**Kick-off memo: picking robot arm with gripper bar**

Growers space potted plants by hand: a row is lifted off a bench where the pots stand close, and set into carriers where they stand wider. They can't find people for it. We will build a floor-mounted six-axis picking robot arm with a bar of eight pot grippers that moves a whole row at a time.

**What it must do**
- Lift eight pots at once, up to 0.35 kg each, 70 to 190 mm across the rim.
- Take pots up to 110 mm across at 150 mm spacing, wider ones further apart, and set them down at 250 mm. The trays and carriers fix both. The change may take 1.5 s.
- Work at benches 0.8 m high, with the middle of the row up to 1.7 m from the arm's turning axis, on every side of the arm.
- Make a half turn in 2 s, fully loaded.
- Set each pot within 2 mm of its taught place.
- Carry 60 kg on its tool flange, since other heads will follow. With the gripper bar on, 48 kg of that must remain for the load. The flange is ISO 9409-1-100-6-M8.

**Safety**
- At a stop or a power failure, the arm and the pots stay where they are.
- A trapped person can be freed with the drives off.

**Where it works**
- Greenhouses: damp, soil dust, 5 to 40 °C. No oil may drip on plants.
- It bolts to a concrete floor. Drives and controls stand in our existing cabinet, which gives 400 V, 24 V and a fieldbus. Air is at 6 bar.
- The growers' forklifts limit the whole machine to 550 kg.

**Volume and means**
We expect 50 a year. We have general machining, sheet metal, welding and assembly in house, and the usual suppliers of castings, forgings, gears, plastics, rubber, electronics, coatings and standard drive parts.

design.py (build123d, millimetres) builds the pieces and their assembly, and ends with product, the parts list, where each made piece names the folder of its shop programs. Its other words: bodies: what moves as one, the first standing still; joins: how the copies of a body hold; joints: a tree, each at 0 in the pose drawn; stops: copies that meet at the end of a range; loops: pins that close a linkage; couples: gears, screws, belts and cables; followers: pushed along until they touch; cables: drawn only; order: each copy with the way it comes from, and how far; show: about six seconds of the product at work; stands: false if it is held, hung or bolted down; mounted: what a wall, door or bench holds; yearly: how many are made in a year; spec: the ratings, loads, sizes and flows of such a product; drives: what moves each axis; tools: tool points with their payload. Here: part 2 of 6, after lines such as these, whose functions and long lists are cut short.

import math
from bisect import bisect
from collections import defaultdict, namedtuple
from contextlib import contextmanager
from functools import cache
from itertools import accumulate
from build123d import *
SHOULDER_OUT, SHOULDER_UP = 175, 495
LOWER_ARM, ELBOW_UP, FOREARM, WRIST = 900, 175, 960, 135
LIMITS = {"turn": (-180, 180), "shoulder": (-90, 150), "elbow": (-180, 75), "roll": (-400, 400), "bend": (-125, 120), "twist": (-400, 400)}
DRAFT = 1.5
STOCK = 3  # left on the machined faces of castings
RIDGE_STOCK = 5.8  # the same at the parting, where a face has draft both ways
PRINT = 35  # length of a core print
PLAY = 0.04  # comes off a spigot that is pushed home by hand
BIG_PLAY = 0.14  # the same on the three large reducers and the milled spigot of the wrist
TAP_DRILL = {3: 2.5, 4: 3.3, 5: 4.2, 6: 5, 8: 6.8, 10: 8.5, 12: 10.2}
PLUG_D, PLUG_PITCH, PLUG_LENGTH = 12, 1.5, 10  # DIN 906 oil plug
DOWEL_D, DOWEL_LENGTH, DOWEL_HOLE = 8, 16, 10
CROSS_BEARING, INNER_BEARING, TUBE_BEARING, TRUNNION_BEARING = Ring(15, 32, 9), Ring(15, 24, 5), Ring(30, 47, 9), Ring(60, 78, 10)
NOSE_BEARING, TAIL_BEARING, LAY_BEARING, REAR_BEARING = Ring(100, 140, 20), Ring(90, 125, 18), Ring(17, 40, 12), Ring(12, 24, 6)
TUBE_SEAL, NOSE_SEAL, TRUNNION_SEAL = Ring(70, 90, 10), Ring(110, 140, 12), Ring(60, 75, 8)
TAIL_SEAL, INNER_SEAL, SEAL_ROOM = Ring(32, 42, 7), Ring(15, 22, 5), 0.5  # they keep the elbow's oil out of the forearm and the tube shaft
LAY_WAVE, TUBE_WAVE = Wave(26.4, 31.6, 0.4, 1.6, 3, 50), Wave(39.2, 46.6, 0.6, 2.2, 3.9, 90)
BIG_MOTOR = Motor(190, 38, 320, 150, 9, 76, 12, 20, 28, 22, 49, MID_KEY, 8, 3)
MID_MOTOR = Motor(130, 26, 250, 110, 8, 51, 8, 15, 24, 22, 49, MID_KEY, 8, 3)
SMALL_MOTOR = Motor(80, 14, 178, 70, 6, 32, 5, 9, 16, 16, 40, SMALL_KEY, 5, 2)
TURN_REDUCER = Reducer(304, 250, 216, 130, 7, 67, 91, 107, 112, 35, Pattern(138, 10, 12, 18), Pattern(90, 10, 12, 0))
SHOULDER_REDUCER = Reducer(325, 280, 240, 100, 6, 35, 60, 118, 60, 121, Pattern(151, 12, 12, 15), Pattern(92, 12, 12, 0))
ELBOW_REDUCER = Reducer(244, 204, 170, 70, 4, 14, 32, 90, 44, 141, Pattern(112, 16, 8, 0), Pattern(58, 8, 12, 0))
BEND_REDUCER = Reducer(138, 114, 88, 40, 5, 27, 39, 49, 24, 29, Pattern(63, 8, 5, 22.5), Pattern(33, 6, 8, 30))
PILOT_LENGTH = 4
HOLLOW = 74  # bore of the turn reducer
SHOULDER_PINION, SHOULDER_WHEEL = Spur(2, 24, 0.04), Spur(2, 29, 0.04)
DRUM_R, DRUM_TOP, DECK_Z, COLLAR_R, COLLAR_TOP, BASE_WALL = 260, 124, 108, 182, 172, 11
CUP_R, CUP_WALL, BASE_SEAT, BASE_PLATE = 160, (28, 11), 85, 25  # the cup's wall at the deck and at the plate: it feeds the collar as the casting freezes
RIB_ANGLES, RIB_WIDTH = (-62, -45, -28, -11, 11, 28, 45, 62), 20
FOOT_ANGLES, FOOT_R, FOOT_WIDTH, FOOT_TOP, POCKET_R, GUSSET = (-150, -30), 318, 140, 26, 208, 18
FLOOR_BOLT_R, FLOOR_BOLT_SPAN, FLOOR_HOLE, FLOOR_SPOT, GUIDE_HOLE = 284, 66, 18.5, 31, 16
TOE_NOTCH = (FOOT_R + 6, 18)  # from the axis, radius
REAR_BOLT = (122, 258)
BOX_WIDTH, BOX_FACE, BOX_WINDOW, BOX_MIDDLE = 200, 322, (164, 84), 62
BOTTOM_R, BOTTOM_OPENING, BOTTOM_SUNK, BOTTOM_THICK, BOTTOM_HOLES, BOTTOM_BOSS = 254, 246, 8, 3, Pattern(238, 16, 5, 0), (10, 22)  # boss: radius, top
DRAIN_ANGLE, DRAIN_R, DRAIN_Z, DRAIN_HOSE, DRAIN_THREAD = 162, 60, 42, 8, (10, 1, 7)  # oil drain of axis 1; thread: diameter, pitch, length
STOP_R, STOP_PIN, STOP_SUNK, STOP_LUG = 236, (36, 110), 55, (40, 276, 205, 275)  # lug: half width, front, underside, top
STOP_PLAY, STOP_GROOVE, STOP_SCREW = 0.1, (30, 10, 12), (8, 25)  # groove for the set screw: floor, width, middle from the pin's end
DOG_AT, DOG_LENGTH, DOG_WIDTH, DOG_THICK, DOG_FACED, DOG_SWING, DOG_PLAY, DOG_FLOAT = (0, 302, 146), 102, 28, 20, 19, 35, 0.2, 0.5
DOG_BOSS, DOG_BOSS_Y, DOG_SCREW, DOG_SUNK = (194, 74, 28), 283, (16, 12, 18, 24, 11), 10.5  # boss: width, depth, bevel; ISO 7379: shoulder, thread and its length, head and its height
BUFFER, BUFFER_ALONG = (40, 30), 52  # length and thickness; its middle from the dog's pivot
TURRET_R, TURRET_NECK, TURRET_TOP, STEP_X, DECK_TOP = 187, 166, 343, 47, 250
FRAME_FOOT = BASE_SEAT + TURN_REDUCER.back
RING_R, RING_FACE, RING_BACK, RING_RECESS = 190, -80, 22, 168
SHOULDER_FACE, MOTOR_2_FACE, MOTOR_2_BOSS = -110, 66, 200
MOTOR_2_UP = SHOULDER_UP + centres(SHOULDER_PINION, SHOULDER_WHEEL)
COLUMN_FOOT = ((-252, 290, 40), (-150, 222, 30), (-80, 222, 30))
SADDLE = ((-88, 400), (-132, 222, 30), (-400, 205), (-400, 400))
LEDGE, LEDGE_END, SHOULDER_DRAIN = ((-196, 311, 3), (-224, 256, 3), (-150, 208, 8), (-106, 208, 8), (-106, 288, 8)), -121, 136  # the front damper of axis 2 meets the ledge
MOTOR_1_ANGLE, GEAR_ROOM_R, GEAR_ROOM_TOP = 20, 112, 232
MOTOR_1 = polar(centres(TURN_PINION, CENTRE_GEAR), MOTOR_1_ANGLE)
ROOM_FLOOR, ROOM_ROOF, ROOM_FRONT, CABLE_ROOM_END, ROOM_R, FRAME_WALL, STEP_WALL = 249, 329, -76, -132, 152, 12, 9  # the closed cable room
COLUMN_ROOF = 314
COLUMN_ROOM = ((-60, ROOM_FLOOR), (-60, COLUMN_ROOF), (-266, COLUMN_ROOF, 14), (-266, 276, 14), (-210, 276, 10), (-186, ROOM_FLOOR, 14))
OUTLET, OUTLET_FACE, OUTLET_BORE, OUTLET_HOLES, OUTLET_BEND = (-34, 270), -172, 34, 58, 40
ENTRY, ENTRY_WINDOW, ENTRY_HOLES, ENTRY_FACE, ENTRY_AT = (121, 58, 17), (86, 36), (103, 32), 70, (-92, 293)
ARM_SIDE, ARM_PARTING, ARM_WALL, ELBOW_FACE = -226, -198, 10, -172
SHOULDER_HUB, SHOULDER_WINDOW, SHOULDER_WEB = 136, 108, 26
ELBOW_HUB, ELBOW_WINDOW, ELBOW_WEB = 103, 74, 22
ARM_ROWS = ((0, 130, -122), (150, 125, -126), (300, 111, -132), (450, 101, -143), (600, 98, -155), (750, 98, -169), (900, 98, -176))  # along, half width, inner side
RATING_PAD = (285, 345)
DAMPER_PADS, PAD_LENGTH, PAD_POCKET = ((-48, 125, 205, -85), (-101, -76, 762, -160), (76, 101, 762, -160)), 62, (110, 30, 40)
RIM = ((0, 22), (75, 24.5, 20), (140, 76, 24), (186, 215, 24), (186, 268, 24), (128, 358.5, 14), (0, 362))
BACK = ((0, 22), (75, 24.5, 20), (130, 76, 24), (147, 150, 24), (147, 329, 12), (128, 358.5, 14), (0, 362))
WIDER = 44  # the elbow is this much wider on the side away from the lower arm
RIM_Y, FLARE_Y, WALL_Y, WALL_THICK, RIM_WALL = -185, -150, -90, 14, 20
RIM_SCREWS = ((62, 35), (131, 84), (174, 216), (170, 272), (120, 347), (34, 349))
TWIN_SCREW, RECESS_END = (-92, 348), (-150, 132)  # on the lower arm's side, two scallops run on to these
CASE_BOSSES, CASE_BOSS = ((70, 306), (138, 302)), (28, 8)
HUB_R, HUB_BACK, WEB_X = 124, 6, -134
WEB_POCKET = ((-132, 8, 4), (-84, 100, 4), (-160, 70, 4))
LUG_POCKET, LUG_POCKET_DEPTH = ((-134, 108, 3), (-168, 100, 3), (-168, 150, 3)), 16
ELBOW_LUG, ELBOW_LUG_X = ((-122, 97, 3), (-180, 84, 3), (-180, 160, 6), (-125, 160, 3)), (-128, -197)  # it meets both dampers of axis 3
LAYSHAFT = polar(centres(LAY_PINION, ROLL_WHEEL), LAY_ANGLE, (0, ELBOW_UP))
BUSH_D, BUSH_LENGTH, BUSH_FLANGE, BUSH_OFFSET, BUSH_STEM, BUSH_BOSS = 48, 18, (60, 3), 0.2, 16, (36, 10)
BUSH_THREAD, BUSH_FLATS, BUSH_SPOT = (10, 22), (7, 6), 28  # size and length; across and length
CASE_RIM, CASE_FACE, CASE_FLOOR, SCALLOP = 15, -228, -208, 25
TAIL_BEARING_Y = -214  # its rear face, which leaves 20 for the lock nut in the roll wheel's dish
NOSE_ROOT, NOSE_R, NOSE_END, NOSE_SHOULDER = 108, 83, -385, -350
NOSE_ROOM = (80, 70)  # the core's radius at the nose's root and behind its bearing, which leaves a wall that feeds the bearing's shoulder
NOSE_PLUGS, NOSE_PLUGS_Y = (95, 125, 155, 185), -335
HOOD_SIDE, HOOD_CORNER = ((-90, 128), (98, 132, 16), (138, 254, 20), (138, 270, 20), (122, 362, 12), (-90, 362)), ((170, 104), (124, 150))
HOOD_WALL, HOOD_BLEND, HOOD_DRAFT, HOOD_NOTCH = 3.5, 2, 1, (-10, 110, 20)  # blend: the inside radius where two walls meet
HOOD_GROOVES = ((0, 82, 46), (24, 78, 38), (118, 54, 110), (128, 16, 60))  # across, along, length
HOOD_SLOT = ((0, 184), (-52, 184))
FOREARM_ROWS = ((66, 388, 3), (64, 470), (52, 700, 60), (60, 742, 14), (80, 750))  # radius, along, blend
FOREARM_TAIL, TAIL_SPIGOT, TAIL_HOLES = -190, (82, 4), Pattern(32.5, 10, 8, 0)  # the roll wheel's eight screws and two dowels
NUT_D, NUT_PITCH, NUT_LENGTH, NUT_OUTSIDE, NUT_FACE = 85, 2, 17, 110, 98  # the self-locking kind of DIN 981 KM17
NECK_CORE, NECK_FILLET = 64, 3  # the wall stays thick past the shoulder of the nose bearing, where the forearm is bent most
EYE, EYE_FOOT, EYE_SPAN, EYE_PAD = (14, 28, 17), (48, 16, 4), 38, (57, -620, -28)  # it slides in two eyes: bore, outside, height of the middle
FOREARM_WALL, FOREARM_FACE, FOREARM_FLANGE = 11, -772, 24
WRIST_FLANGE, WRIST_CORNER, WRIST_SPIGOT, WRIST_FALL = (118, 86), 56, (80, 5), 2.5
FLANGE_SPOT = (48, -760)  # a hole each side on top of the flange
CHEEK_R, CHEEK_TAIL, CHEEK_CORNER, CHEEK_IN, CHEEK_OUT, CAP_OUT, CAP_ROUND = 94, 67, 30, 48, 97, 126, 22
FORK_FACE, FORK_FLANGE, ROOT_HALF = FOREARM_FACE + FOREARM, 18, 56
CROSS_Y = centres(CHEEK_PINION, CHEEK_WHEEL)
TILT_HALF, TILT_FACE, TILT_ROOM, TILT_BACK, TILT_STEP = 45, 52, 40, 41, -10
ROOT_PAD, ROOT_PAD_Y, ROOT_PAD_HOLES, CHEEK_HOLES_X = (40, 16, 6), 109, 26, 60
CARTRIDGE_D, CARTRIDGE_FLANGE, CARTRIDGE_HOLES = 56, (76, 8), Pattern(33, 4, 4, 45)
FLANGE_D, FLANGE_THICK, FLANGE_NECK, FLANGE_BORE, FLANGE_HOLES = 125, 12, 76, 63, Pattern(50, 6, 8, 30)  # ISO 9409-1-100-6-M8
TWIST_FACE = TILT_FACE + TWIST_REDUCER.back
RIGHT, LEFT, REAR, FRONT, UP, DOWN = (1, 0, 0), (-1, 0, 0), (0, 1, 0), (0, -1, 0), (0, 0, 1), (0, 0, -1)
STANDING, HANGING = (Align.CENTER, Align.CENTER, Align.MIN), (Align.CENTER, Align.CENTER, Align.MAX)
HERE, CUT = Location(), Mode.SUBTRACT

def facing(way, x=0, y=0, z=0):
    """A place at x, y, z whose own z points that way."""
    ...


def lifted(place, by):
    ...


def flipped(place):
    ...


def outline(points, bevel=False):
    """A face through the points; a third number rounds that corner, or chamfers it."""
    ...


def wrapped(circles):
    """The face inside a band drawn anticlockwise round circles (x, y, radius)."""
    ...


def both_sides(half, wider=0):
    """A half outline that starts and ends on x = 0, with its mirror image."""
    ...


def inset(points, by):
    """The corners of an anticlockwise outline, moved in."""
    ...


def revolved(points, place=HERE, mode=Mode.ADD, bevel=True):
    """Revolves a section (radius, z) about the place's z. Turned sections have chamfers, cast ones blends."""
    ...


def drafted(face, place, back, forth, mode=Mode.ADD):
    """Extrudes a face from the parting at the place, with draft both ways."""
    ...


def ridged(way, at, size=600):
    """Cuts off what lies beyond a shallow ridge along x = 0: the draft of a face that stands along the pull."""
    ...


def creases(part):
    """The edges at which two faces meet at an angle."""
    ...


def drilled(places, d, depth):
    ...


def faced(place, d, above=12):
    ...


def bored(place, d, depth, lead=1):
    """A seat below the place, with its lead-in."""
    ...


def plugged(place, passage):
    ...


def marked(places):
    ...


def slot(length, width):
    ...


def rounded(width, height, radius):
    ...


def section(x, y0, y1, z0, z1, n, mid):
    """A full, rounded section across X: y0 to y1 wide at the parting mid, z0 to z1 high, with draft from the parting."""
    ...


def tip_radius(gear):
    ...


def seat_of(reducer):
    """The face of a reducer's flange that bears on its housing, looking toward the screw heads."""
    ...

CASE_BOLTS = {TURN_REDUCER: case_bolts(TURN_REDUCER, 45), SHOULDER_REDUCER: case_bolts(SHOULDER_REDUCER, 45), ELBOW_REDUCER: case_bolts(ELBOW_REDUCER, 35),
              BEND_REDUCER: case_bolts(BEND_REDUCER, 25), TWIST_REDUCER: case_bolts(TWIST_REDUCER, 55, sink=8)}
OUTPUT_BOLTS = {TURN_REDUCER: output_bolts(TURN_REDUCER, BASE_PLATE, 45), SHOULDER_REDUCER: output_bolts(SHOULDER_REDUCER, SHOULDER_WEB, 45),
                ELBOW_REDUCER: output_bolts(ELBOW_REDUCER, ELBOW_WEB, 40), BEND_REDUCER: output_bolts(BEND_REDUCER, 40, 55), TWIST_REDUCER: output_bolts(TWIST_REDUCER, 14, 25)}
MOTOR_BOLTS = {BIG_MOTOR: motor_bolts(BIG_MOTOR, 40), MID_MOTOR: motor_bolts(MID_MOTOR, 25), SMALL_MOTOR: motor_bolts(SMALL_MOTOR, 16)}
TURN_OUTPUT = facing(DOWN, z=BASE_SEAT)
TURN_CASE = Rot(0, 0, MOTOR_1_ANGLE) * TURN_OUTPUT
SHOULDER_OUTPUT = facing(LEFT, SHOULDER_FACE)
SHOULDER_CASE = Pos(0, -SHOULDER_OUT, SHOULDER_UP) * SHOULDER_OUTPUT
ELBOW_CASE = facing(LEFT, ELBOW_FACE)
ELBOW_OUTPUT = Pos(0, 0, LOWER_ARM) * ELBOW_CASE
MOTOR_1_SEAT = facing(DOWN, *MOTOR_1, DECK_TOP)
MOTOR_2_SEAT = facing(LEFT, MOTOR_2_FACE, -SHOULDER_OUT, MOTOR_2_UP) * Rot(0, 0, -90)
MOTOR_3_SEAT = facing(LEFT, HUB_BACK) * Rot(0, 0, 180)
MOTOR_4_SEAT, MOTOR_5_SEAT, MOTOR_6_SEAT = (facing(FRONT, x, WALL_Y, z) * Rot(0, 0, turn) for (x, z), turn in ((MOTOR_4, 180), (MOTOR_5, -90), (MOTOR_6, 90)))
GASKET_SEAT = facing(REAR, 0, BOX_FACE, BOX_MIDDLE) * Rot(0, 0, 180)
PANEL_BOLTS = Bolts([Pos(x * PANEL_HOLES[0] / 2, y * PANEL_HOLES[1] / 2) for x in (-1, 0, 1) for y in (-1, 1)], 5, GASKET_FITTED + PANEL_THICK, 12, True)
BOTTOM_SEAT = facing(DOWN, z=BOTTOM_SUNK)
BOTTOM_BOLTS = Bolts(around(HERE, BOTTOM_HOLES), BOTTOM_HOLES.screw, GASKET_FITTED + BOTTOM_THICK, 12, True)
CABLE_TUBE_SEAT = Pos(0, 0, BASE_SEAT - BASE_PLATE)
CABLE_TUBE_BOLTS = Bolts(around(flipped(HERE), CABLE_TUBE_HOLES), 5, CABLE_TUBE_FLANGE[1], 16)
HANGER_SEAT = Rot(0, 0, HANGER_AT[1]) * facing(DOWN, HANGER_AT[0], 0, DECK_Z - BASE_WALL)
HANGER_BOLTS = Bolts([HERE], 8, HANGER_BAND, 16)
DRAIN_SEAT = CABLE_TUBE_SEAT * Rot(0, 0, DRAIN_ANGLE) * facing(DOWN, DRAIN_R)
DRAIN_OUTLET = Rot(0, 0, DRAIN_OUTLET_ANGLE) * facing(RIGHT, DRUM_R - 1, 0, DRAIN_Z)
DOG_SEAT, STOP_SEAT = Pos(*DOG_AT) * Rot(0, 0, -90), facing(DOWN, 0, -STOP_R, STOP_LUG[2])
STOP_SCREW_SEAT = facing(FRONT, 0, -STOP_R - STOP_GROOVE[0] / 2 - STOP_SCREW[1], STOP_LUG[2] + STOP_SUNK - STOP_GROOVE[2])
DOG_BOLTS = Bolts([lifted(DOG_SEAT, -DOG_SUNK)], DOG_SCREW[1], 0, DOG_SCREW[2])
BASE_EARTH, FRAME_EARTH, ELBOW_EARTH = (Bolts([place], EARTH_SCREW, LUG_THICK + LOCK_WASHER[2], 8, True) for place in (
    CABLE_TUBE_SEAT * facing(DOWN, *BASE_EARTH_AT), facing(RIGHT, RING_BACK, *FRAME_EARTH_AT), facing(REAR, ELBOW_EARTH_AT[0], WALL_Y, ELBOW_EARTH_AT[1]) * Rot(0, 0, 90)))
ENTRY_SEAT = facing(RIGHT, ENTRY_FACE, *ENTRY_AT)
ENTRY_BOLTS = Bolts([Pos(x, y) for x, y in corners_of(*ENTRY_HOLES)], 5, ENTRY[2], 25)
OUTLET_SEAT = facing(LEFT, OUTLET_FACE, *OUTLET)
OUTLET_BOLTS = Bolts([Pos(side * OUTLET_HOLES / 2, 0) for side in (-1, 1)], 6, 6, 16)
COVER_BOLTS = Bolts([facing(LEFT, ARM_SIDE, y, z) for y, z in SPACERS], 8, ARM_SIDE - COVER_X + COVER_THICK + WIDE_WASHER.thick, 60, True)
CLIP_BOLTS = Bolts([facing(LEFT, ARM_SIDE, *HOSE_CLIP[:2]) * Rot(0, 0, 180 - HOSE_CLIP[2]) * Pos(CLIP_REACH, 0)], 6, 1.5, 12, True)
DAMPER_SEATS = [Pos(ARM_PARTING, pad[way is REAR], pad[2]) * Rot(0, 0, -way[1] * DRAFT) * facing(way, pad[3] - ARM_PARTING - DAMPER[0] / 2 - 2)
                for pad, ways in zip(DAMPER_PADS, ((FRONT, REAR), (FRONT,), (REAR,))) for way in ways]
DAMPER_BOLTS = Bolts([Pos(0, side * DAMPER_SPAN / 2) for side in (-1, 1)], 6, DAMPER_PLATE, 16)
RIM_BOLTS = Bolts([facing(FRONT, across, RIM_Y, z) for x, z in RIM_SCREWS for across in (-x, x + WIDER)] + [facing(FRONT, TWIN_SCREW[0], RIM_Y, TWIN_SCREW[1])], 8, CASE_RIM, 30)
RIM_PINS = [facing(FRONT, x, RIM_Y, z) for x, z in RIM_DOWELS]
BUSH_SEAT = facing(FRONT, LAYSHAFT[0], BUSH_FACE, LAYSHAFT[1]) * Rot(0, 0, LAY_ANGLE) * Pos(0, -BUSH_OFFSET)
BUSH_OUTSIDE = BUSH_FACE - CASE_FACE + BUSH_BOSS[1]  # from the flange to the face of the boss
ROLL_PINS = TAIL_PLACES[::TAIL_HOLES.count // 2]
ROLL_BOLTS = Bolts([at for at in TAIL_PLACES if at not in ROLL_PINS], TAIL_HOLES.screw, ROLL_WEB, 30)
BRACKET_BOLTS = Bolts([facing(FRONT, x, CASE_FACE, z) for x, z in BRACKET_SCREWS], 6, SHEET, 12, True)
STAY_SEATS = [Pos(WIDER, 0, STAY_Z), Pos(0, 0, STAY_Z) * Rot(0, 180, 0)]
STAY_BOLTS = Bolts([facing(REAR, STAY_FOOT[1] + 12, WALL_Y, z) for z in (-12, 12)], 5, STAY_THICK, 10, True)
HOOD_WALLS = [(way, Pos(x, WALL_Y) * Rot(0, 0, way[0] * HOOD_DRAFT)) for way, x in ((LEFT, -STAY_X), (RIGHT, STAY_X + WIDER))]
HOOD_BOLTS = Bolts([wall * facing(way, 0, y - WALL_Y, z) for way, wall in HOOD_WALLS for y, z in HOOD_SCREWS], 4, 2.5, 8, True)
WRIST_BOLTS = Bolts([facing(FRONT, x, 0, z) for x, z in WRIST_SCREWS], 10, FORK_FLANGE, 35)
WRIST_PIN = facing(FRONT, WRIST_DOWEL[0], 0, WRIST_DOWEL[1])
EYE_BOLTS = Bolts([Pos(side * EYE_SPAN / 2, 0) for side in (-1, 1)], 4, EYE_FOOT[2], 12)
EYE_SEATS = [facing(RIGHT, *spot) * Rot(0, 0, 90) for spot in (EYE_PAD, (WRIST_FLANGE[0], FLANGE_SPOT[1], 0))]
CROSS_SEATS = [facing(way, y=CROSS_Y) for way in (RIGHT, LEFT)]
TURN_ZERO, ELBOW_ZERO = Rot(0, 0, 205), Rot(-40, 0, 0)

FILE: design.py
MARKS = {
    "Base": [TURN_ZERO * facing(RIGHT, COLLAR_R, 0, COLLAR_TOP - 10)],
    "Turning frame": [TURN_ZERO * facing(RIGHT, TURRET_R, 0, FRAME_FOOT + 8), facing(FRONT, RING_FACE + 14, 2 - SHOULDER_OUT - RING_R, SHOULDER_UP)],
    "Lower arm": [facing(FRONT, SHOULDER_FACE - 8, 9 - SHOULDER_HUB), facing(FRONT, ARM_PARTING + 26, 2 - ARM_ROWS[1][1], 165), Pos(ELBOW_FACE - 8, 0, LOWER_ARM) * ELBOW_ZERO * Pos(0, 0, ELBOW_HUB - 2)],
    "Elbow housing": [ELBOW_ZERO * Pos(WEB_X + 4, 0, HUB_R - 1)],
    "Gear case": [Pos(0, NOSE_END + 8, ELBOW_UP + NOSE_R + 1)],
    "Forearm": [Pos(0, -FOREARM_ROWS[0][1] - 9, FOREARM_ROWS[0][0]), *(Pos(side * FLANGE_SPOT[0], FLANGE_SPOT[1], WRIST_FLANGE[1] - 1) for side in (-1, 1))],
    "Wrist fork": [*(Pos(side * ROOT_PAD_HOLES / 2, ROOT_PAD_Y, ROOT_HALF + ROOT_PAD[2]) for side in (-1, 1)),
                   *(Rot(lean, 0, 0) * Pos(side * CHEEK_HOLES_X, 0, CHEEK_R + 1) for side, lean in ((-1, 0), (-1, 62), (1, 62)))],
    "Tilting body": [Pos(8 - TILT_HALF, 0, TILT_BACK), Pos(0, 8 - TILT_FACE, TILT_HALF)],
    "Tool flange": [facing(REAR, 0, FLANGE_D / 2, WRIST - TWIST_FACE - FLANGE_THICK / 2)],
}


# ================================================================ Base
FOOT_SEATS = [Rot(0, 0, angle) for angle in FOOT_ANGLES]
FLOOR_HOLES = [seat * Pos(FLOOR_BOLT_R, side * FLOOR_BOLT_SPAN / 2, FOOT_TOP) for seat in FOOT_SEATS for side in (-1, 1)] + [Pos(side * REAR_BOLT[0], REAR_BOLT[1], FOOT_TOP) for side in (-1, 1)]

GUIDE_HOLES = [seat * facing(DOWN, FLOOR_BOLT_R + 8) for seat in FOOT_SEATS]


def foot_pocket(grown=0):
    return Pos((POCKET_R + 400) / 2 - grown, 0) * rounded(400 - POCKET_R, FOOT_WIDTH - 2 * GUSSET + 2 * grown, 10 + grown)


@cache
def base_casting():
    """The drum with its ribbed top, two front feet between gussets, and the connector box with the rear feet."""
    with BuildPart() as ribs:
        angles = [middle + step for middle in (30, 150) for step in RIB_ANGLES if abs(step) < 40] + [-90 + step for step in RIB_ANGLES if abs(step) < 40]
        extrude([Rot(0, 0, angle) * Pos(DRUM_R - 48, 0, DECK_Z - 4) * rounded(80, RIB_WIDTH, 6) for angle in angles], 70, taper=3)
        extrude([seat * Pos(FOOT_R - 76, side * (FOOT_WIDTH - GUSSET) / 2, -STOCK) * rounded(146, GUSSET + 6, 8) for seat in FOOT_SEATS for side in (-1, 1)], COLLAR_TOP, taper=1.1)
        revolved([(COLLAR_R - 10, -STOCK), (FOOT_R + 4, -STOCK), (FOOT_R + 3, FOOT_TOP - 4), (DRUM_R - 4, DRUM_TOP + 4, 30), (COLLAR_R - 10, COLLAR_TOP - 4)], mode=Mode.INTERSECT, bevel=False)
    with BuildPart() as casting:
        revolved([(0, -STOCK), (DRUM_R, -STOCK), (DRUM_R - 4, DRUM_TOP, 6), (DRUM_R - 16, DRUM_TOP, 3), (DRUM_R - 19, DECK_Z, 5), (COLLAR_R + 2, DECK_Z, 6),
                  (COLLAR_R, COLLAR_TOP, 6), (CUP_R + 3, COLLAR_TOP, 4), (CUP_R, BASE_SEAT - 4, 8), (TURN_REDUCER.output / 2 + 2, BASE_SEAT - 4),
                  (TURN_REDUCER.output / 2, BASE_SEAT + STOCK), (0, BASE_SEAT + STOCK)], bevel=False)
        extrude([seat * Pos(0, 0, FOOT_TOP) * foot_pocket() for seat in FOOT_SEATS], DRUM_TOP, taper=-1.1, mode=CUT)
        add(ribs.part)
        toes = [(FOOT_R - 34, -FOOT_WIDTH / 2 + 30, 34), (FOOT_R - 34, FOOT_WIDTH / 2 - 30, 34), (POCKET_R, FOOT_WIDTH / 2 - 6, 10), (POCKET_R, -FOOT_WIDTH / 2 + 6, 10)]
        extrude([seat * Pos(0, 0, -STOCK) * wrapped(toes) for seat in FOOT_SEATS], FOOT_TOP + 2 * STOCK, taper=3)
        extrude([seat * Pos(TOE_NOTCH[0], 0, -STOCK) * Face(Wire.make_circle(TOE_NOTCH[1])) for seat in FOOT_SEATS], FOOT_TOP + 2 * STOCK, taper=-3, mode=CUT)
        extrude(Pos(0, REAR_BOLT[1], -STOCK) * wrapped([(-REAR_BOLT[0], -60, 24), (REAR_BOLT[0], -60, 24), (REAR_BOLT[0], 0, 24), (-REAR_BOLT[0], 0, 24)]), FOOT_TOP + 2 * STOCK, taper=3)
        extrude(Pos(0, BOX_FACE - 54, -STOCK) * rounded(BOX_WIDTH + 6, 120, 8), DRUM_TOP + STOCK + 2, taper=1.2)
        half, depth, bevel = DOG_BOSS[0] / 2, DOG_BOSS[1] / 2, DOG_BOSS[2]
        boss = strip([(-depth, half, 6), (depth - bevel, half, 12), (depth, half - bevel, 12)])
        extrude(Pos(0, DOG_BOSS_Y, DRUM_TOP) * Rot(0, 0, 90) * boss, DOG_AT[2] + DOG_THICK - DRUM_TOP, taper=1.2)
        extrude(lifted(DOG_SEAT, STOCK) * dog_pocket(STOCK), DOG_THICK, taper=-DRAFT, mode=CUT)
    return casting.part


@cache
def base_core():
    """The hollow underside, where the harness passes from the box to the middle."""
    inner = DRUM_R - BASE_WALL
    with BuildPart() as core:
        revolved([(0, -PRINT), (BOTTOM_OPENING - 3, -PRINT), (BOTTOM_OPENING, -STOCK), (BOTTOM_OPENING, BOTTOM_BOSS[1] - 4), (inner - 1, BOTTOM_BOSS[1] + 4), (inner - 4, DECK_Z - BASE_WALL, 8), (CUP_R + CUP_WALL[0], DECK_Z - BASE_WALL, 6),
                  (CUP_R + CUP_WALL[1], CABLE_TUBE_SEAT.position.Z - STOCK, 16), (TUBE_SEAL.bore / 2 - STOCK, CABLE_TUBE_SEAT.position.Z - STOCK),
                  (TUBE_SEAL.bore / 2 - STOCK, BASE_SEAT), (TUBE_SEAL.bore / 2 - 5, BASE_SEAT + PRINT), (0, BASE_SEAT + PRINT)], bevel=False)
        extrude([seat * Pos(0, 0, -STOCK) * foot_pocket(GUSSET - 2) for seat in FOOT_SEATS], DRUM_TOP, mode=CUT)
        boss = wrapped([(0, 0, BOTTOM_BOSS[0]), (BASE_WALL, 0, BOTTOM_BOSS[0] + 2)])
        extrude([Rot(0, 0, 360 * k / BOTTOM_HOLES.count) * Pos(BOTTOM_HOLES.radius, 0, -STOCK) * boss for k in range(BOTTOM_HOLES.count)], BOTTOM_BOSS[1] + STOCK, mode=CUT)
        extrude(GASKET_SEAT * Pos(0, 0, 10) * rounded(*BOX_WINDOW, 8), -115)
        extrude(Pos(0, BOX_FACE + 4 + PRINT / 2, -STOCK) * rounded(BOX_WINDOW[0] + 12, PRINT + 2, 5), BOX_MIDDLE + BOX_WINDOW[1] / 2 + 8, taper=1.2)
        add(split(base_casting(), Plane(GASKET_SEAT), mode=Mode.PRIVATE))  # forms the gasket's seat, which has no draft
    return core.part


def dog_pocket(stock=0):
    """What the dog sweeps, with its two buffers. It is open at both ends, so that it drains."""
    swing = math.radians(DOG_SWING)
    ends = (DOG_AT[1] - DOG_BOSS_Y + side * (DOG_BOSS[1] / 2 + 12) for side in (-1, 1))
    return strip([(x, (DOG_WIDTH / 2 + BUFFER[1] - stock) / math.cos(swing) + x * math.tan(swing), 11) for x in ends])


def make_base():
    with BuildPart() as base:
        add(base_casting())
        add(base_core(), mode=CUT)
        faced(flipped(HERE), 800)
        faced(flipped(CABLE_TUBE_SEAT), TURN_REDUCER.output)
        faced(Pos(0, 0, BASE_SEAT), TURN_REDUCER.output + 8)
        bored(Pos(0, 0, BASE_SEAT), TURN_REDUCER.pilot, PILOT_LENGTH + 1)
        bored(flipped(CABLE_TUBE_SEAT), TUBE_SEAL.bore, BASE_PLATE)
        OUTPUT_BOLTS[TURN_REDUCER].on(TURN_OUTPUT).clear()
        CABLE_TUBE_BOLTS.on(CABLE_TUBE_SEAT).tap()
        BASE_EARTH.tap()
        PANEL_BOLTS.on(GASKET_SEAT).tap()
        faced(BOTTOM_SEAT, 2 * BOTTOM_R + 1)
        BOTTOM_BOLTS.on(BOTTOM_SEAT).tap()
        drilled([lifted(at, 2 * STOCK) for at in FLOOR_HOLES], FLOOR_SPOT, 2 * STOCK)
        drilled(FLOOR_HOLES, FLOOR_HOLE, FOOT_TOP)  # for six M16 floor bolts
        drilled(GUIDE_HOLES, GUIDE_HOLE, FOOT_TOP + 2 * STOCK)  # for the guide sleeves
        extrude(DOG_SEAT * dog_pocket(), DOG_THICK, mode=CUT)
        drilled([DOG_SEAT], DOG_SCREW[0], DOG_SUNK)
        DOG_BOLTS.tap()
        HANGER_BOLTS.on(HANGER_SEAT).tap()
        drilled([DRAIN_SEAT], DRAIN_THREAD[0], DRAIN_THREAD[2] + 2)
        drilled([DRAIN_SEAT], DRAIN_THREAD[0] - DRAIN_THREAD[1], BASE_PLATE)
        drilled([lifted(DRAIN_OUTLET, 1)], PLUG_D, BASE_WALL + 4)
        marked(MARKS["Base"])
    return base.part


# ================================================================ Turning frame
SIDE = facing(RIGHT)
SHOULDER_SIDE = facing(RIGHT, 0, -SHOULDER_OUT, SHOULDER_UP)
MOTOR_2_SIDE = facing(RIGHT, 0, -SHOULDER_OUT, MOTOR_2_UP)
RING_SEAT = SHOULDER_FACE + SHOULDER_REDUCER.back
FRAME_PLUGS = [*((Pos(0, -SHOULDER_OUT, SHOULDER_UP) * Rot(lean, 0, 0) * Pos(0, 0, RING_R - 1), 50) for lean in (90, -40)), (facing(REAR, 0, TURRET_R - 11, 222), 30),
               (facing(RIGHT, RING_BACK, -SHOULDER_OUT, SHOULDER_UP - SHOULDER_DRAIN), 16)]


def entry_pad(grown=0):
    return rounded(ENTRY[0] + 4 + 2 * grown, ENTRY[1] + 4 + 2 * grown, 8 + grown)


@cache
def frame_casting():
    """The turret, tall on the arm's side and stepped down to the deck of motor 1, and the column with the shoulder ring."""
    turret = [(0, FRAME_FOOT - 10), (TURRET_R, FRAME_FOOT - 10), (TURRET_R, FRAME_FOOT + 18, 12), (TURRET_R - 12, FRAME_FOOT + 44, 60), (TURRET_NECK, TURRET_TOP + 1, 18), (0, TURRET_TOP + 1)]
    with BuildPart() as tall:
        revolved(turret, bevel=False)
        ridged(UP, TURRET_TOP)
        extrude(SIDE * Pos(0, 0, STEP_X) * outline([(-300, DECK_TOP), (300, DECK_TOP), (300, 500), (-300, 500)]), 300, mode=CUT)
        extrude(facing(RIGHT, RING_FACE + 4) * -outline(SADDLE), 130, taper=-DRAFT, mode=CUT)
    with BuildPart() as deck:
        lobe = wrapped([(60, 0, 104), (MOTOR_1[0] + 52, MOTOR_1[1] - 50, 20), (MOTOR_1[0] + 52, MOTOR_1[1] + 50, 20), (20, 70, 56)])
        extrude(Pos(0, 0, FRAME_FOOT - 10) * lobe, 100)
        revolved(turret, bevel=False)
        ridged(UP, DECK_TOP + RIDGE_STOCK)
    with BuildPart() as column:
        drafted(wrapped([(-SHOULDER_OUT, SHOULDER_UP, RING_R), *COLUMN_FOOT]), SIDE, -RING_FACE, RING_BACK)
        fillet(column.faces().sort_by(Axis.X)[0].edges() + column.faces().sort_by(Axis.X)[-1].edges(), 7)
    with BuildPart() as casting:
        add(deck.part)
        extrude(facing(RIGHT, RING_FACE + 4) * -outline(SADDLE), 130, taper=-DRAFT, mode=CUT)
        add([tall.part, column.part])
        half, front, under, top = STOP_LUG
        drafted(outline([(-ROOM_R, under), (-front, under, 6), (-front, top, 6), (-ROOM_R, top)]), SIDE, half, half)
        drafted(entry_pad(), lifted(ENTRY_SEAT, STEP_X - ENTRY_FACE - 2), 0, ENTRY_FACE - STEP_X + 2 + STOCK)
        drafted(outline(LEDGE), facing(RIGHT, RING_FACE + 4), RING_FACE + 4 - LEDGE_END, 0)
        ridged(DOWN, RIDGE_STOCK - FRAME_FOOT)
        drafted(rounded(MOTOR_2_BOSS, MOTOR_2_BOSS, 26), MOTOR_2_SIDE, 0, MOTOR_2_FACE + STOCK)
        drafted(slot(OUTLET_HOLES + 28, 58), facing(LEFT, OUTLET_FACE + 40, *OUTLET), 0, 40 + STOCK)
    return casting.part


@cache
def frame_cores():
    """The gear room of axis 1 with the cable room above it, and the seat and oil room of axis 2."""
    seat, bore, pilot, wheel = TURN_REDUCER.body / 2 - STOCK, SHOULDER_REDUCER.body / 2 - STOCK, BIG_MOTOR.pilot / 2 - STOCK, tip_radius(SHOULDER_WHEEL) + 5
    with BuildPart() as gears:
        revolved([(0, FRAME_FOOT - 2 * PRINT), (seat, FRAME_FOOT - 2 * PRINT), (seat, FRAME_FOOT + 20, 4), (GEAR_ROOM_R, FRAME_FOOT + 26, 4), (GEAR_ROOM_R, FRAME_FOOT + 35, 4),
                  (ROOM_R, FRAME_FOOT + 35, 6), (ROOM_R, GEAR_ROOM_TOP, 6), (0, GEAR_ROOM_TOP)], bevel=False)
        ridged(DOWN, -FRAME_FOOT + PRINT + 8)
        with Locations((*MOTOR_1, FRAME_FOOT + 14)):
            Cylinder(34, GEAR_ROOM_TOP - FRAME_FOOT - 14, align=STANDING)
    with BuildPart() as shoulder:
        revolved([(0, RING_FACE - PRINT), (RING_RECESS - 2, RING_FACE - PRINT), (RING_RECESS, RING_FACE), (RING_RECESS, RING_SEAT - STOCK), (bore, RING_SEAT - STOCK), (bore, RING_SEAT + 26),
                  (bore + 8, RING_SEAT + 40, 6), (bore + 8, RING_BACK - 11, 8), (wheel, RING_BACK - 11, 4), (wheel, MOTOR_2_FACE - 13, 4), (0, MOTOR_2_FACE - 13)], SHOULDER_SIDE, bevel=False)
        revolved([(0, 0), (pilot + 10, 0), (pilot + 10, MOTOR_2_FACE - 30), (pilot, MOTOR_2_FACE - 18), (pilot, MOTOR_2_FACE), (pilot - 2, MOTOR_2_FACE + PRINT), (0, MOTOR_2_FACE + PRINT)], MOTOR_2_SIDE)
    with BuildPart() as cables:
        revolved([(0, ROOM_FLOOR), (ROOM_R, ROOM_FLOOR, 8), (ROOM_R, ROOM_ROOF, 8), (0, ROOM_ROOF)], bevel=False)
        split(bisect_by=Plane.XZ.offset(-ROOM_FRONT), keep=Keep.BOTTOM)
        split(bisect_by=Plane.YZ.offset(STEP_X - STEP_WALL), keep=Keep.BOTTOM)
        extrude(facing(RIGHT, RING_FACE + 16) * outline(COLUMN_ROOM), RING_BACK - FRAME_WALL - RING_FACE - 16)
        extrude(SIDE * Pos(ENTRY_AT[0], (ROOM_FLOOR + COLUMN_ROOF) / 2) * rounded(ENTRY_WINDOW[0] + 8, COLUMN_ROOF - ROOM_FLOOR, 8), STEP_X - STEP_WALL)
        extrude(ENTRY_SEAT * rounded(*ENTRY_WINDOW, 5), ENTRY_FACE - STEP_X + STEP_WALL + 1, dir=LEFT)
        drafted(rounded(*ENTRY_WINDOW, 5), ENTRY_SEAT, 0, PRINT)
        ring(0, HOLLOW - 2 * STOCK, GEAR_ROOM_TOP - 1, ROOM_FLOOR + 1)
        add(gears.part)
    return cables.part, shoulder.part

def make_turning_frame():
    with BuildPart() as frame:
        add(frame_casting())
        add(frame_cores(), mode=CUT)
        foot = facing(DOWN, z=FRAME_FOOT)
        faced(foot, 2 * STOP_R + 20)
        bored(STOP_SEAT, STOP_PIN[0], STOP_SUNK)
        drilled([lifted(STOP_SCREW_SEAT, 1)], STOP_SCREW[0], STOP_SCREW[1] + 3)
        bored(foot, TURN_REDUCER.body, 18)
        bored(facing(DOWN, z=GEAR_ROOM_TOP), TUBE_SEAL.outside, TUBE_SEAL.width + 0.5)
        drilled([facing(DOWN, z=GEAR_ROOM_TOP)], HOLLOW, 22)
        CASE_BOLTS[TURN_REDUCER].on(TURN_CASE).tap()
        deck = flipped(MOTOR_1_SEAT)
        extrude(deck * rounded(MID_MOTOR.side + 6, MID_MOTOR.side + 6, 11), 12, mode=CUT)
        bored(deck, MID_MOTOR.pilot, MID_MOTOR.spigot + 1)
        drilled([deck], 64, DECK_TOP - GEAR_ROOM_TOP + 1)
        MOTOR_BOLTS[MID_MOTOR].on(MOTOR_1_SEAT).tap()
        seat = SHOULDER_CASE * seat_of(SHOULDER_REDUCER)
        faced(seat, 2 * RING_RECESS - 4, 2 * STOCK)
        bored(seat, SHOULDER_REDUCER.body, 40)
        CASE_BOLTS[SHOULDER_REDUCER].on(SHOULDER_CASE).tap()
        faced(flipped(MOTOR_2_SEAT), 290)
        bored(flipped(MOTOR_2_SEAT), BIG_MOTOR.pilot, 24)
        MOTOR_BOLTS[BIG_MOTOR].on(MOTOR_2_SEAT).tap()
        extrude(OUTLET_SEAT * slot(OUTLET_HOLES + 32, 62), 12, mode=CUT)
        drilled([OUTLET_SEAT], OUTLET_BORE, CABLE_ROOM_END - OUTLET_FACE + 4)
        extrude(ENTRY_SEAT * entry_pad(3), 2 * STOCK, mode=CUT)
        for bolts in (OUTLET_BOLTS.on(OUTLET_SEAT), ENTRY_BOLTS.on(ENTRY_SEAT), FRAME_EARTH):
            bolts.tap()
        for place, passage in FRAME_PLUGS:
            plugged(place, passage)
        marked(MARKS["Turning frame"])
    return frame.part


# ================================================================ Lower arm
ARM_PLANE = Plane((0, 0, 0), x_dir=UP, z_dir=RIGHT)
ARM_HUBS = ((SIDE, SHOULDER_HUB, SHOULDER_FACE, SHOULDER_WINDOW, SHOULDER_WEB, SHOULDER_REDUCER), (facing(RIGHT, z=LOWER_ARM), ELBOW_HUB, ELBOW_FACE, ELBOW_WINDOW, ELBOW_WEB, ELBOW_REDUCER))
ARM_BOSSES = [at.position for at in COVER_BOLTS.places + CLIP_BOLTS.places]


def arm_loft(wall=0):
    return Solid.make_loft([ARM_PLANE * section(z, wall - half, half - wall, ARM_SIDE + 2 + wall, inner - wall, 7, ARM_PARTING) for z, half, inner in ARM_ROWS])


@cache
def lower_arm_casting():
    """A hollow beam that flows from the shoulder hub to the thinner elbow hub."""
    with BuildPart() as casting:
        add(arm_loft())
        for place, radius, face, *_ in ARM_HUBS:
            shrink = 0.12 * (face - ARM_PARTING)
            revolved([(0, ARM_SIDE), (radius - 1, ARM_SIDE, 10), (radius, ARM_PARTING), (radius - shrink, face + STOCK), (0, face + STOCK)], place, bevel=False)
        for at in ARM_BOSSES:
            revolved([(0, 0), (12, 0), (10.5, ARM_PARTING - ARM_SIDE + STOCK), (0, ARM_PARTING - ARM_SIDE + STOCK)], facing(LEFT, ARM_PARTING, at.Y, at.Z))
        pad = outline([(-115.5, RATING_PAD[0], 4), (-100, RATING_PAD[0], 4), (-95, RATING_PAD[1], 4), (-109, RATING_PAD[1], 4)])
        drafted(pad, facing(RIGHT, ARM_PARTING), 12, 44)
        for front, rear, along, end in DAMPER_PADS:
            drafted(rounded(rear - front, PAD_LENGTH, 3), facing(RIGHT, ARM_PARTING, (front + rear) / 2, along), 12, end - ARM_PARTING)
        front, rear, along, end = DAMPER_PADS[0]
        drafted(rounded(*PAD_POCKET[:2], 10), facing(RIGHT, end, (front + rear) / 2, along), PAD_POCKET[2], 0, CUT)
    return casting.part


@cache
def lower_arm_core():
    """The hollow, with a window in each hub through which its screws go in."""
    with BuildPart() as core:
        add(arm_loft(ARM_WALL))
        for place, _, face, window, web, reducer in ARM_HUBS:
            floor, pilot = face - web - STOCK, reducer.pilot / 2 - STOCK
            revolved([(0, floor), (window + 14, floor), (window + 24, face), (0, face)], place, CUT)
            revolved([(0, ARM_SIDE - PRINT), (window - 2, ARM_SIDE - PRINT), (window, ARM_SIDE), (window, floor + 0.5), (pilot, floor + 0.5), (pilot, face), (pilot - 2, face + PRINT), (0, face + PRINT)], place)
        for at in ARM_BOSSES:
            revolved([(0, 0), (12, 0, 4), (14, 30), (0, 30)], facing(LEFT, ARM_PARTING + 2, at.Y, at.Z), CUT, bevel=False)
    return core.part


def make_lower_arm():
    with BuildPart() as arm:
        add(lower_arm_casting())
        add(lower_arm_core(), mode=CUT)
        for output, (_, radius, _, window, web, reducer) in zip((SHOULDER_OUTPUT, ELBOW_OUTPUT), ARM_HUBS):
            faced(flipped(output), 2 * radius + 4, 2 * STOCK)
            faced(lifted(output, web), 2 * window - 4, 2 * STOCK)
            bored(flipped(output), reducer.pilot, web)
            OUTPUT_BOLTS[reducer].on(output).clear()
        drilled([lifted(at, 2 * STOCK) for at in COVER_BOLTS.places + CLIP_BOLTS.places], 26, 2 * STOCK)
        COVER_BOLTS.tap()
        CLIP_BOLTS.tap()
        for seat in DAMPER_SEATS:
            DAMPER_BOLTS.on(seat).tap()
        marked(MARKS["Lower arm"])
    return arm.part


# ================================================================ Elbow housing, gear case and hood
ROLL_AXIS = facing(FRONT, z=ELBOW_UP)
CHAMBER_Y = WALL_Y - WALL_THICK
LAY_SEAT = facing(FRONT, LAYSHAFT[0], CHAMBER_Y, LAYSHAFT[1])
HUB_SEAT = ELBOW_FACE + ELBOW_REDUCER.back
HOUSING_PLUGS = [(facing(RIGHT, RIM[3][0] + WIDER, -168, 243), 24), (facing(DOWN, 40, -150, RIM[1][1] - 1), 24),
                 *((Rot(lean, 0, 0) * Pos(-40, 0, HUB_R + 0.5), 24) for lean in (-90, 180))]  # for the gear chamber, and for the hub of axis 3


def across(points, y):
    return facing(FRONT, y=y) * outline(points)


@cache
def elbow_housing_casting():
    """The gear chamber, which flares from the motor wall to its rim, and the web down to the hub of axis 3."""
    with BuildPart() as chamber:
        loft([across(both_sides(half, WIDER), y) for half, y in ((BACK, WALL_Y + 8), (BACK, WALL_Y - 4), (RIM, FLARE_Y), (RIM, RIM_Y - 8))], ruled=True)
        ridged(REAR, WALL_Y + RIDGE_STOCK)
        ridged(FRONT, RIDGE_STOCK - RIM_Y)
    with BuildPart() as casting:
        add(chamber.part)
        drafted(wrapped([(0, 0, HUB_R - 2), (-150, 104, 16), (RIM_Y + 22, 42, 16)]), SIDE, -WEB_X, HUB_BACK - 4)
        revolved([(0, HUB_SEAT - STOCK), (HUB_R - 1, HUB_SEAT - STOCK), (HUB_R + 2, 0), (HUB_R + 1, HUB_BACK + STOCK, 6), (0, HUB_BACK + STOCK)], SIDE, bevel=False)
        extrude(facing(RIGHT, WEB_X + 18) * -outline(WEB_POCKET), 70, taper=-4, mode=CUT)
        drafted(outline(ELBOW_LUG), facing(RIGHT, ELBOW_LUG_X[0]), ELBOW_LUG_X[0] - ELBOW_LUG_X[1], 0)
        drafted(outline(LUG_POCKET), facing(RIGHT, ELBOW_LUG_X[1]), 0, LUG_POCKET_DEPTH, CUT)
    return casting.part


@cache
def elbow_housing_cores():
    """The gear chamber and the oil room of axis 3."""
    bore, pilot = ELBOW_REDUCER.body / 2 - STOCK, MID_MOTOR.pilot / 2 - STOCK
    with BuildPart() as chamber:
        loft([across(inset(both_sides(half, WIDER), wall), y) for half, wall, y in ((BACK, RIM_WALL - 1, CHAMBER_Y), (RIM, RIM_WALL, FLARE_Y + 4), (RIM, RIM_WALL, RIM_Y - 2 * PRINT))], ruled=True)
        ridged(FRONT, -RIM_Y + PRINT + 6)
    with BuildPart() as hub:
        revolved([(0, HUB_SEAT - PRINT), (bore - 2, HUB_SEAT - PRINT), (bore, HUB_SEAT), (bore, HUB_SEAT + 28), (bore + 7, HUB_SEAT + 40, 6), (bore + 7, HUB_BACK - 20, 10),
                  (pilot, HUB_BACK - 20), (pilot, HUB_BACK), (pilot - 2, HUB_BACK + PRINT), (0, HUB_BACK + PRINT)], SIDE, bevel=False)
    return chamber.part, hub.part


def make_elbow_housing():
    with BuildPart() as housing:
        add(elbow_housing_casting())
        add(elbow_housing_cores(), mode=CUT)
        faced(lifted(ROLL_AXIS, -RIM_Y), 600)
        RIM_BOLTS.tap()
        drilled(RIM_PINS, DOWEL_D, DOWEL_HOLE)
        bored(LAY_SEAT, CROSS_BEARING.outside, CROSS_BEARING.width, 0.5)
        drilled([lifted(ROLL_AXIS, -CHAMBER_Y)], 26, 6)
        with Locations(facing(REAR, 0, WALL_Y, HOOD_SIDE[0][1] - 1 + 130)):
            Box(500, 260, 12, align=STANDING, mode=CUT)
        for seat in (MOTOR_4_SEAT, MOTOR_5_SEAT, MOTOR_6_SEAT):
            bored(flipped(seat), SMALL_MOTOR.pilot, WALL_THICK + 1)
            MOTOR_BOLTS[SMALL_MOTOR].on(seat).tap()
        for seat in STAY_SEATS:
            STAY_BOLTS.on(seat).tap()
        ELBOW_EARTH.tap()
        seat = ELBOW_CASE * seat_of(ELBOW_REDUCER)
        faced(seat, 2 * HUB_R + 2)
        bored(seat, ELBOW_REDUCER.body, 40)
        CASE_BOLTS[ELBOW_REDUCER].on(ELBOW_CASE).tap()
        extrude(flipped(MOTOR_3_SEAT) * rounded(MID_MOTOR.side + 6, MID_MOTOR.side + 6, 11), 2 * STOCK, mode=CUT)
        bored(flipped(MOTOR_3_SEAT), MID_MOTOR.pilot, 21)
        MOTOR_BOLTS[MID_MOTOR].on(MOTOR_3_SEAT).tap()
        for place, passage in HOUSING_PLUGS:
            plugged(place, passage)
        marked(MARKS["Elbow housing"])
    return housing.part


NOSE_SCREWS = [ROLL_AXIS * Rot(0, 0, angle) * Pos(NOSE_R + 6, 0, -NOSE_PLUGS_Y) * Rot(0, 90, 0) for angle in NOSE_PLUGS]
BUSH_BED, BUSH_BOSS_FACE = flipped(lifted(BUSH_SEAT, BUSH_FLANGE[1])), lifted(BUSH_SEAT, BUSH_OUTSIDE)
SCALLOP_FLOOR, SCALLOP_DEPTH = facing(FRONT, y=RIM_Y - CASE_RIM), RIM_Y - CASE_FACE - CASE_RIM + 1


def long_scallops():
    return [wrapped([(-x, z, SCALLOP / 2), (*end, SCALLOP / 2)]) for (x, z), end in ((RIM_SCREWS[4], TWIN_SCREW), (RIM_SCREWS[2], RECESS_END))]


@cache
def gear_case_casting():
    """The lid of the gear chamber, with the nose that carries the forearm."""
    with BuildPart() as casting:
        extrude(across(both_sides(RIM, WIDER), RIM_Y + STOCK), CASE_RIM / 2 + STOCK, taper=DRAFT)
        extrude(across(inset(both_sides(RIM, WIDER), 3), RIM_Y), RIM_Y - CASE_FACE, taper=3)
        fillet(casting.faces().sort_by(Axis.Y)[0].edges(), 5)
        revolved([(0, -CASE_FACE - 8), (NOSE_ROOT + 6, -CASE_FACE - 8), (NOSE_ROOT + 6, -CASE_FACE), (NOSE_ROOT - 4, -CASE_FACE + 12, 20), (NOSE_R + 6, -NOSE_PLUGS_Y, 60), (NOSE_R, -NOSE_END + STOCK), (0, -NOSE_END + STOCK)], ROLL_AXIS, bevel=False)
        for x, z in CASE_BOSSES:
            revolved([(0, -2), (CASE_BOSS[0] / 2 + 1, -2), (CASE_BOSS[0] / 2 - 1, CASE_BOSS[1], 3), (0, CASE_BOSS[1])], facing(FRONT, x, CASE_FACE, z), bevel=False)
        revolved([(0, -BUSH_BOSS[1] - 2), (BUSH_BOSS[0] / 2 + 1, -BUSH_BOSS[1] - 2), (BUSH_BOSS[0] / 2 - 1, STOCK, 2), (0, STOCK)], BUSH_BOSS_FACE, bevel=False)
    return casting.part


@cache
def gear_case_core():
    tail, nose = TAIL_BEARING.outside / 2 - STOCK, NOSE_BEARING.outside / 2 - STOCK
    with BuildPart() as core:
        room = inset(both_sides(RIM, WIDER), RIM_WALL + 10)
        extrude(across(room, RIM_Y + STOCK), RIM_Y + STOCK - CASE_FLOOR)
        extrude(facing(FRONT, y=RIM_Y + STOCK) * -outline(room), PRINT, taper=DRAFT)
        revolved([(0, -RIM_Y), (tail - 4, -RIM_Y), (tail - 4, -TAIL_BEARING_Y + 26), (NOSE_ROOM[0], -TAIL_BEARING_Y + 42, 10), (NOSE_ROOM[1], -NOSE_SHOULDER - 28, 10), (nose - 4, -NOSE_SHOULDER - 10),
                  (nose - 4, -NOSE_END), (nose - 6, -NOSE_END + PRINT), (0, -NOSE_END + PRINT)], ROLL_AXIS, bevel=False)
    return core.part


def make_gear_case():
    with BuildPart() as case:
        add(gear_case_casting())
        add(gear_case_core(), mode=CUT)
        faced(flipped(lifted(ROLL_AXIS, -RIM_Y)), 600)
        bored(flipped(lifted(ROLL_AXIS, -CASE_FLOOR)), TAIL_BEARING.outside, CASE_FLOOR - TAIL_BEARING_Y + TAIL_BEARING.width)
        faced(BUSH_BED, BUSH_FLANGE[0] + 2, STOCK)
        bored(BUSH_BED, BUSH_D, BUSH_LENGTH - BUSH_FLANGE[1] + 0.5, 0.5)
        bored(lifted(BUSH_BED, BUSH_FLANGE[1] - BUSH_LENGTH - 0.5), BUSH_STEM, BUSH_OUTSIDE - BUSH_LENGTH)
        faced(BUSH_BOSS_FACE, BUSH_SPOT, 3 * BUSH_BOSS[1])
        drilled([flipped(at) for at in RIM_PINS], DOWEL_D, DOWEL_HOLE)
        nose = lifted(ROLL_AXIS, -NOSE_END)
        faced(nose, 2 * NOSE_R + 10)
        bored(nose, NOSE_BEARING.outside, NOSE_SHOULDER - NOSE_END)
        extrude([SCALLOP_FLOOR * face for face in long_scallops()], SCALLOP_DEPTH, mode=CUT)
        RIM_BOLTS.clear(sink=SCALLOP_DEPTH, d=SCALLOP)
        BRACKET_BOLTS.tap()
        drilled([lifted(at, 1) for at in NOSE_SCREWS], 6, 8)
        drilled(NOSE_SCREWS, TAP_DRILL[6], 10)
        marked(MARKS["Gear case"])
    return case.part


def hood_block(wall=0):
    with BuildPart() as block:
        extrude(facing(FRONT, y=WALL_Y) * -outline(inset(both_sides(BACK, WIDER), wall)), 260, taper=HOOD_DRAFT)
        side = [(y - 20 * (y == WALL_Y), z + 2 * (z == BACK[-1][1]), *r) for y, z, *r in HOOD_SIDE]
        extrude(SIDE * outline(inset(side, wall)), 250, both=True, mode=Mode.INTERSECT)
        for way, wider in ((1, WIDER), (-1, 0)):
            corner = [(way * (x + wider - 0.7 * wall), y - 0.7 * wall) for x, y in (*HOOD_CORNER, (180, 180))]
            extrude(outline(corner), 400, dir=UP, mode=CUT)
        fillet(creases(block.part).filter_by(lambda edge: edge.center().Y > WALL_Y + 1), HOOD_BLEND + HOOD_WALL - wall)
    return block.part


def hood_notch():
    """The harness comes in from below."""
    left, right, end = HOOD_NOTCH
    with BuildPart() as notch:
        extrude(Pos(0, 0, HOOD_SIDE[0][1]) * outline([(left - 6, WALL_Y), (right + 6, WALL_Y), (right, end, 12), (left, end, 12)]), 10, both=True)
    return notch.part


def make_motor_hood():
    with BuildPart() as hood:
        add(hood_block())
        add([hood_block(HOOD_WALL), hood_notch()], mode=CUT)
        HOOD_BOLTS.clear(sink=HOOD_WALL, d=20)
        for x, y, length in HOOD_GROOVES:
            roof = BACK[-1][1] - x / 50 - (y - WALL_Y) * math.tan(math.radians(HOOD_DRAFT))
            extrude(Pos(x, y, roof - 1.2) * Rot(0, 0, 50) * slot(length, 7), 5, taper=-5, mode=CUT)
        for way, wall in HOOD_WALLS:
            extrude(wall * facing(RIGHT, way[0] * HOOD_WALL, -WALL_Y) * wrapped([(*end, 7) for end in HOOD_SLOT]), 1, both=True, mode=CUT)
    return hood.part


# ================================================================ Forearm
AHEAD = facing(FRONT)
FOREARM_END = Pos(0, FOREARM_FACE, 0)
TAIL_END = lifted(AHEAD, -FOREARM_TAIL)
TAIL_SEAT = TUBE_BEARING.width + TUBE_WAVE.fitted  # depths from the tail's end
TAIL_SEAL_SEAT = TAIL_SEAT + SEAL_ROOM + TAIL_SEAL.width
TAIL_CORE, NOSE_CORE = TAIL_SEAL.outside - 5, TUBE_BEARING.outside - 7


def wrist_flange(rear, front):
    """The oblong flange between forearm and wrist, from y = rear to front at its middle."""
    half, high = WRIST_FLANGE
    with BuildPart() as flange:
        extrude(across(both_sides([(0, -high), (half, WRIST_FALL - high, WRIST_CORNER), (half, high - WRIST_FALL, WRIST_CORNER), (0, high)]), rear + 5), rear - front + 10)
        ridged(REAR, rear)
        ridged(FRONT, -front)
    return flange.part


def forearm_journals():
    """The turned tail: the roll wheel's spigot, lock nut thread, tail bearing, and the seat of nose bearing and seal sleeve."""
    spigot, thread_start, nut, nose = (TAIL_SPIGOT[0] - PLAY) / 2, TAIL_SPIGOT[1] + 0.5 - FOREARM_TAIL, -TAIL_BEARING_Y, -NOSE_SHOULDER
    tail, neck = TAIL_BEARING.bore / 2, NOSE_BEARING.bore / 2
    return [(spigot, -FOREARM_TAIL, 0.8), (spigot, thread_start), (NUT_D / 2, thread_start, 1), (NUT_D / 2, nut - 2), (NUT_D / 2 - 1.5, nut - 2), (NUT_D / 2 - 1.5, nut + 2), (tail, nut + 2, 1),
            (tail, nut + 24), (neck - 1, nut + 34), (neck - 1, nose - 3), (neck, nose - 1), (neck, FOREARM_ROWS[0][1])]


@cache
def forearm_casting():
    start = FOREARM_ROWS[0][1]
    with BuildPart() as casting:
        revolved([(0, -FOREARM_TAIL - 10), (TAIL_BEARING.bore / 2 + STOCK, -FOREARM_TAIL - 10), (NOSE_BEARING.bore / 2 + STOCK, 240), (NOSE_BEARING.bore / 2 + STOCK, start - 30),
                  (FOREARM_ROWS[0][0], start - 3), *FOREARM_ROWS[1:], (FOREARM_ROWS[-1][0], -FOREARM_FACE - 5), (0, -FOREARM_FACE - 5)], AHEAD, bevel=False)
        ridged(REAR, FOREARM_TAIL + 4)
        add(wrist_flange(FOREARM_FACE + FOREARM_FLANGE + 2, FOREARM_FACE - WRIST_SPIGOT[1] - 4))
        drafted(rounded(EYE_FOOT[0] + 4, EYE_FOOT[1] + 6, 4), lifted(EYE_SEATS[0], -EYE_PAD[0]), 0, EYE_PAD[0])
    return casting.part


@cache
def forearm_core():
    neck, tail, face = NOSE_CORE / 2, -FOREARM_TAIL, -FOREARM_FACE
    with BuildPart() as core:
        revolved([(0, tail - 2 * PRINT), (TAIL_CORE / 2, tail - 2 * PRINT), (TAIL_CORE / 2, tail + 24), (NECK_CORE / 2, tail + 56, 10), (NECK_CORE / 2, FOREARM_ROWS[0][1] + 12, 20),
                  *((radius - FOREARM_WALL, along, 20) for radius, along, *_ in FOREARM_ROWS[1:3]), (40, face - 34, 10), (neck, face - 12), (neck, face + 2 * PRINT), (0, face + 2 * PRINT)], AHEAD, bevel=False)
        ridged(REAR, FOREARM_TAIL + PRINT + 10)
        ridged(FRONT, face + PRINT + 10)
    return core.part


def make_forearm():
    start, face, (spigot, rise) = FOREARM_ROWS[0][1], -FOREARM_FACE, WRIST_SPIGOT
    with BuildPart() as forearm:
        add(forearm_casting())
        add(forearm_core(), mode=CUT)
        journals = forearm_journals()
        revolved([(0, 100), (0, -FOREARM_TAIL), *journals, (80, start), (80, 100)], AHEAD, CUT)
        fillet(forearm.edges().filter_by(GeomType.CIRCLE).filter_by_position(Axis.Y, -start - 0.1, -start + 0.1).group_by(SortBy.RADIUS)[0], NECK_FILLET)
        bored(flipped(TAIL_END), TUBE_BEARING.outside, TAIL_SEAT, 0.5)
        bored(flipped(lifted(TAIL_END, TAIL_SEAT)), TAIL_SEAL.outside, TAIL_SEAL_SEAT - TAIL_SEAT, 0.4)
        ROLL_BOLTS.on(TAIL_END).tap()
        revolved([(0, face + rise), ((spigot - BIG_PLAY) / 2, face + rise, 1), ((spigot - BIG_PLAY) / 2, face), (200, face), (200, face + 20), (0, face + 20)], AHEAD, CUT)
        bored(lifted(AHEAD, face + rise), TUBE_BEARING.outside, TUBE_BEARING.width, 0.5)
        WRIST_BOLTS.on(FOREARM_END).tap(through=FOREARM_FLANGE + 8)
        drilled([FOREARM_END * WRIST_PIN, *(TAIL_END * at for at in ROLL_PINS)], DOWEL_D, DOWEL_HOLE)
        for seat in EYE_SEATS:
            EYE_BOLTS.on(seat).tap()
        marked(MARKS["Forearm"])
    return forearm.part


# ================================================================ Wrist fork, its caps and the tilting body
FORK_END = Pos(0, FORK_FACE, 0)
CHEEK_END = FORK_FACE - FORK_FLANGE


def cheek_outline(end, grown=0):
    return wrapped([(0, 0, CHEEK_R + grown), *((end - CHEEK_CORNER, side * (CHEEK_TAIL - CHEEK_CORNER), CHEEK_CORNER + grown) for side in (-1, 1))])


@cache
def wrist_fork_casting():
    with BuildPart() as casting:
        drafted(cheek_outline(CHEEK_END + 8, 2.5), SIDE, CHEEK_OUT + STOCK, CHEEK_OUT + STOCK)
        add(wrist_flange(FORK_FACE + RIDGE_STOCK, CHEEK_END - 3))
    return casting.part


@cache
def wrist_fork_cores():
    """The gap between the cheeks, down to the wedge that the tilting body clears, and the bevel room in the root."""
    swing = math.radians(180 + LIMITS["bend"][0])
    nose = (TILT_HALF + 2.5) / math.sin(swing)
    top = nose + ROOT_HALF / math.tan(swing)
    gap = [(-CHEEK_R - PRINT, -CHEEK_R - 25, 30), (CHEEK_END, -CHEEK_R - 25), (CHEEK_END, -ROOT_HALF, 4), (top, -ROOT_HALF, 10), (nose, 0, 8), (top, ROOT_HALF, 10), (CHEEK_END, ROOT_HALF, 4),
           (CHEEK_END, CHEEK_R + 25), (-CHEEK_R - PRINT, CHEEK_R + 25, 30)]
    with BuildPart() as cheeks:
        extrude(SIDE * outline(gap), CHEEK_IN, both=True)
        with BuildPart(mode=Mode.INTERSECT):
            drafted(cheek_outline(CHEEK_END + 26, 26), SIDE, CHEEK_IN + 1, CHEEK_IN + 1)
        extrude(Pos(0, ROOT_PAD_Y, ROOT_HALF - 2) * rounded(*ROOT_PAD[:2], 3), ROOT_PAD[2] + 2, mode=CUT)
    with BuildPart() as root:
        revolved([(0, -36), (32, -36, 4), (32, 36, 4), (0, 36)], CROSS_SEATS[0], bevel=False)
        revolved([(0, CROSS_Y), (31, CROSS_Y), (31, FORK_FACE + 2 * PRINT), (0, FORK_FACE + 2 * PRINT)], facing(REAR))
        ridged(REAR, FORK_FACE + PRINT + 6)
        for seat in CROSS_SEATS:
            revolved([(0, 0), (CARTRIDGE_D / 2 - STOCK, 0), (CARTRIDGE_D / 2 - STOCK, CHEEK_OUT), (CARTRIDGE_D / 2 - 5, CHEEK_OUT + PRINT), (0, CHEEK_OUT + PRINT)], seat)
    with BuildPart() as seats:
        for way, radius in ((RIGHT, BEND_REDUCER.body / 2 - STOCK), (LEFT, TRUNNION_SEAL.bore / 2 + 3)):
            revolved([(0, 0), (radius, 0), (radius, CHEEK_OUT), (radius - 2, CHEEK_OUT + PRINT), (0, CHEEK_OUT + PRINT)], facing(way))
        add(cheeks.part)
    return seats.part, root.part
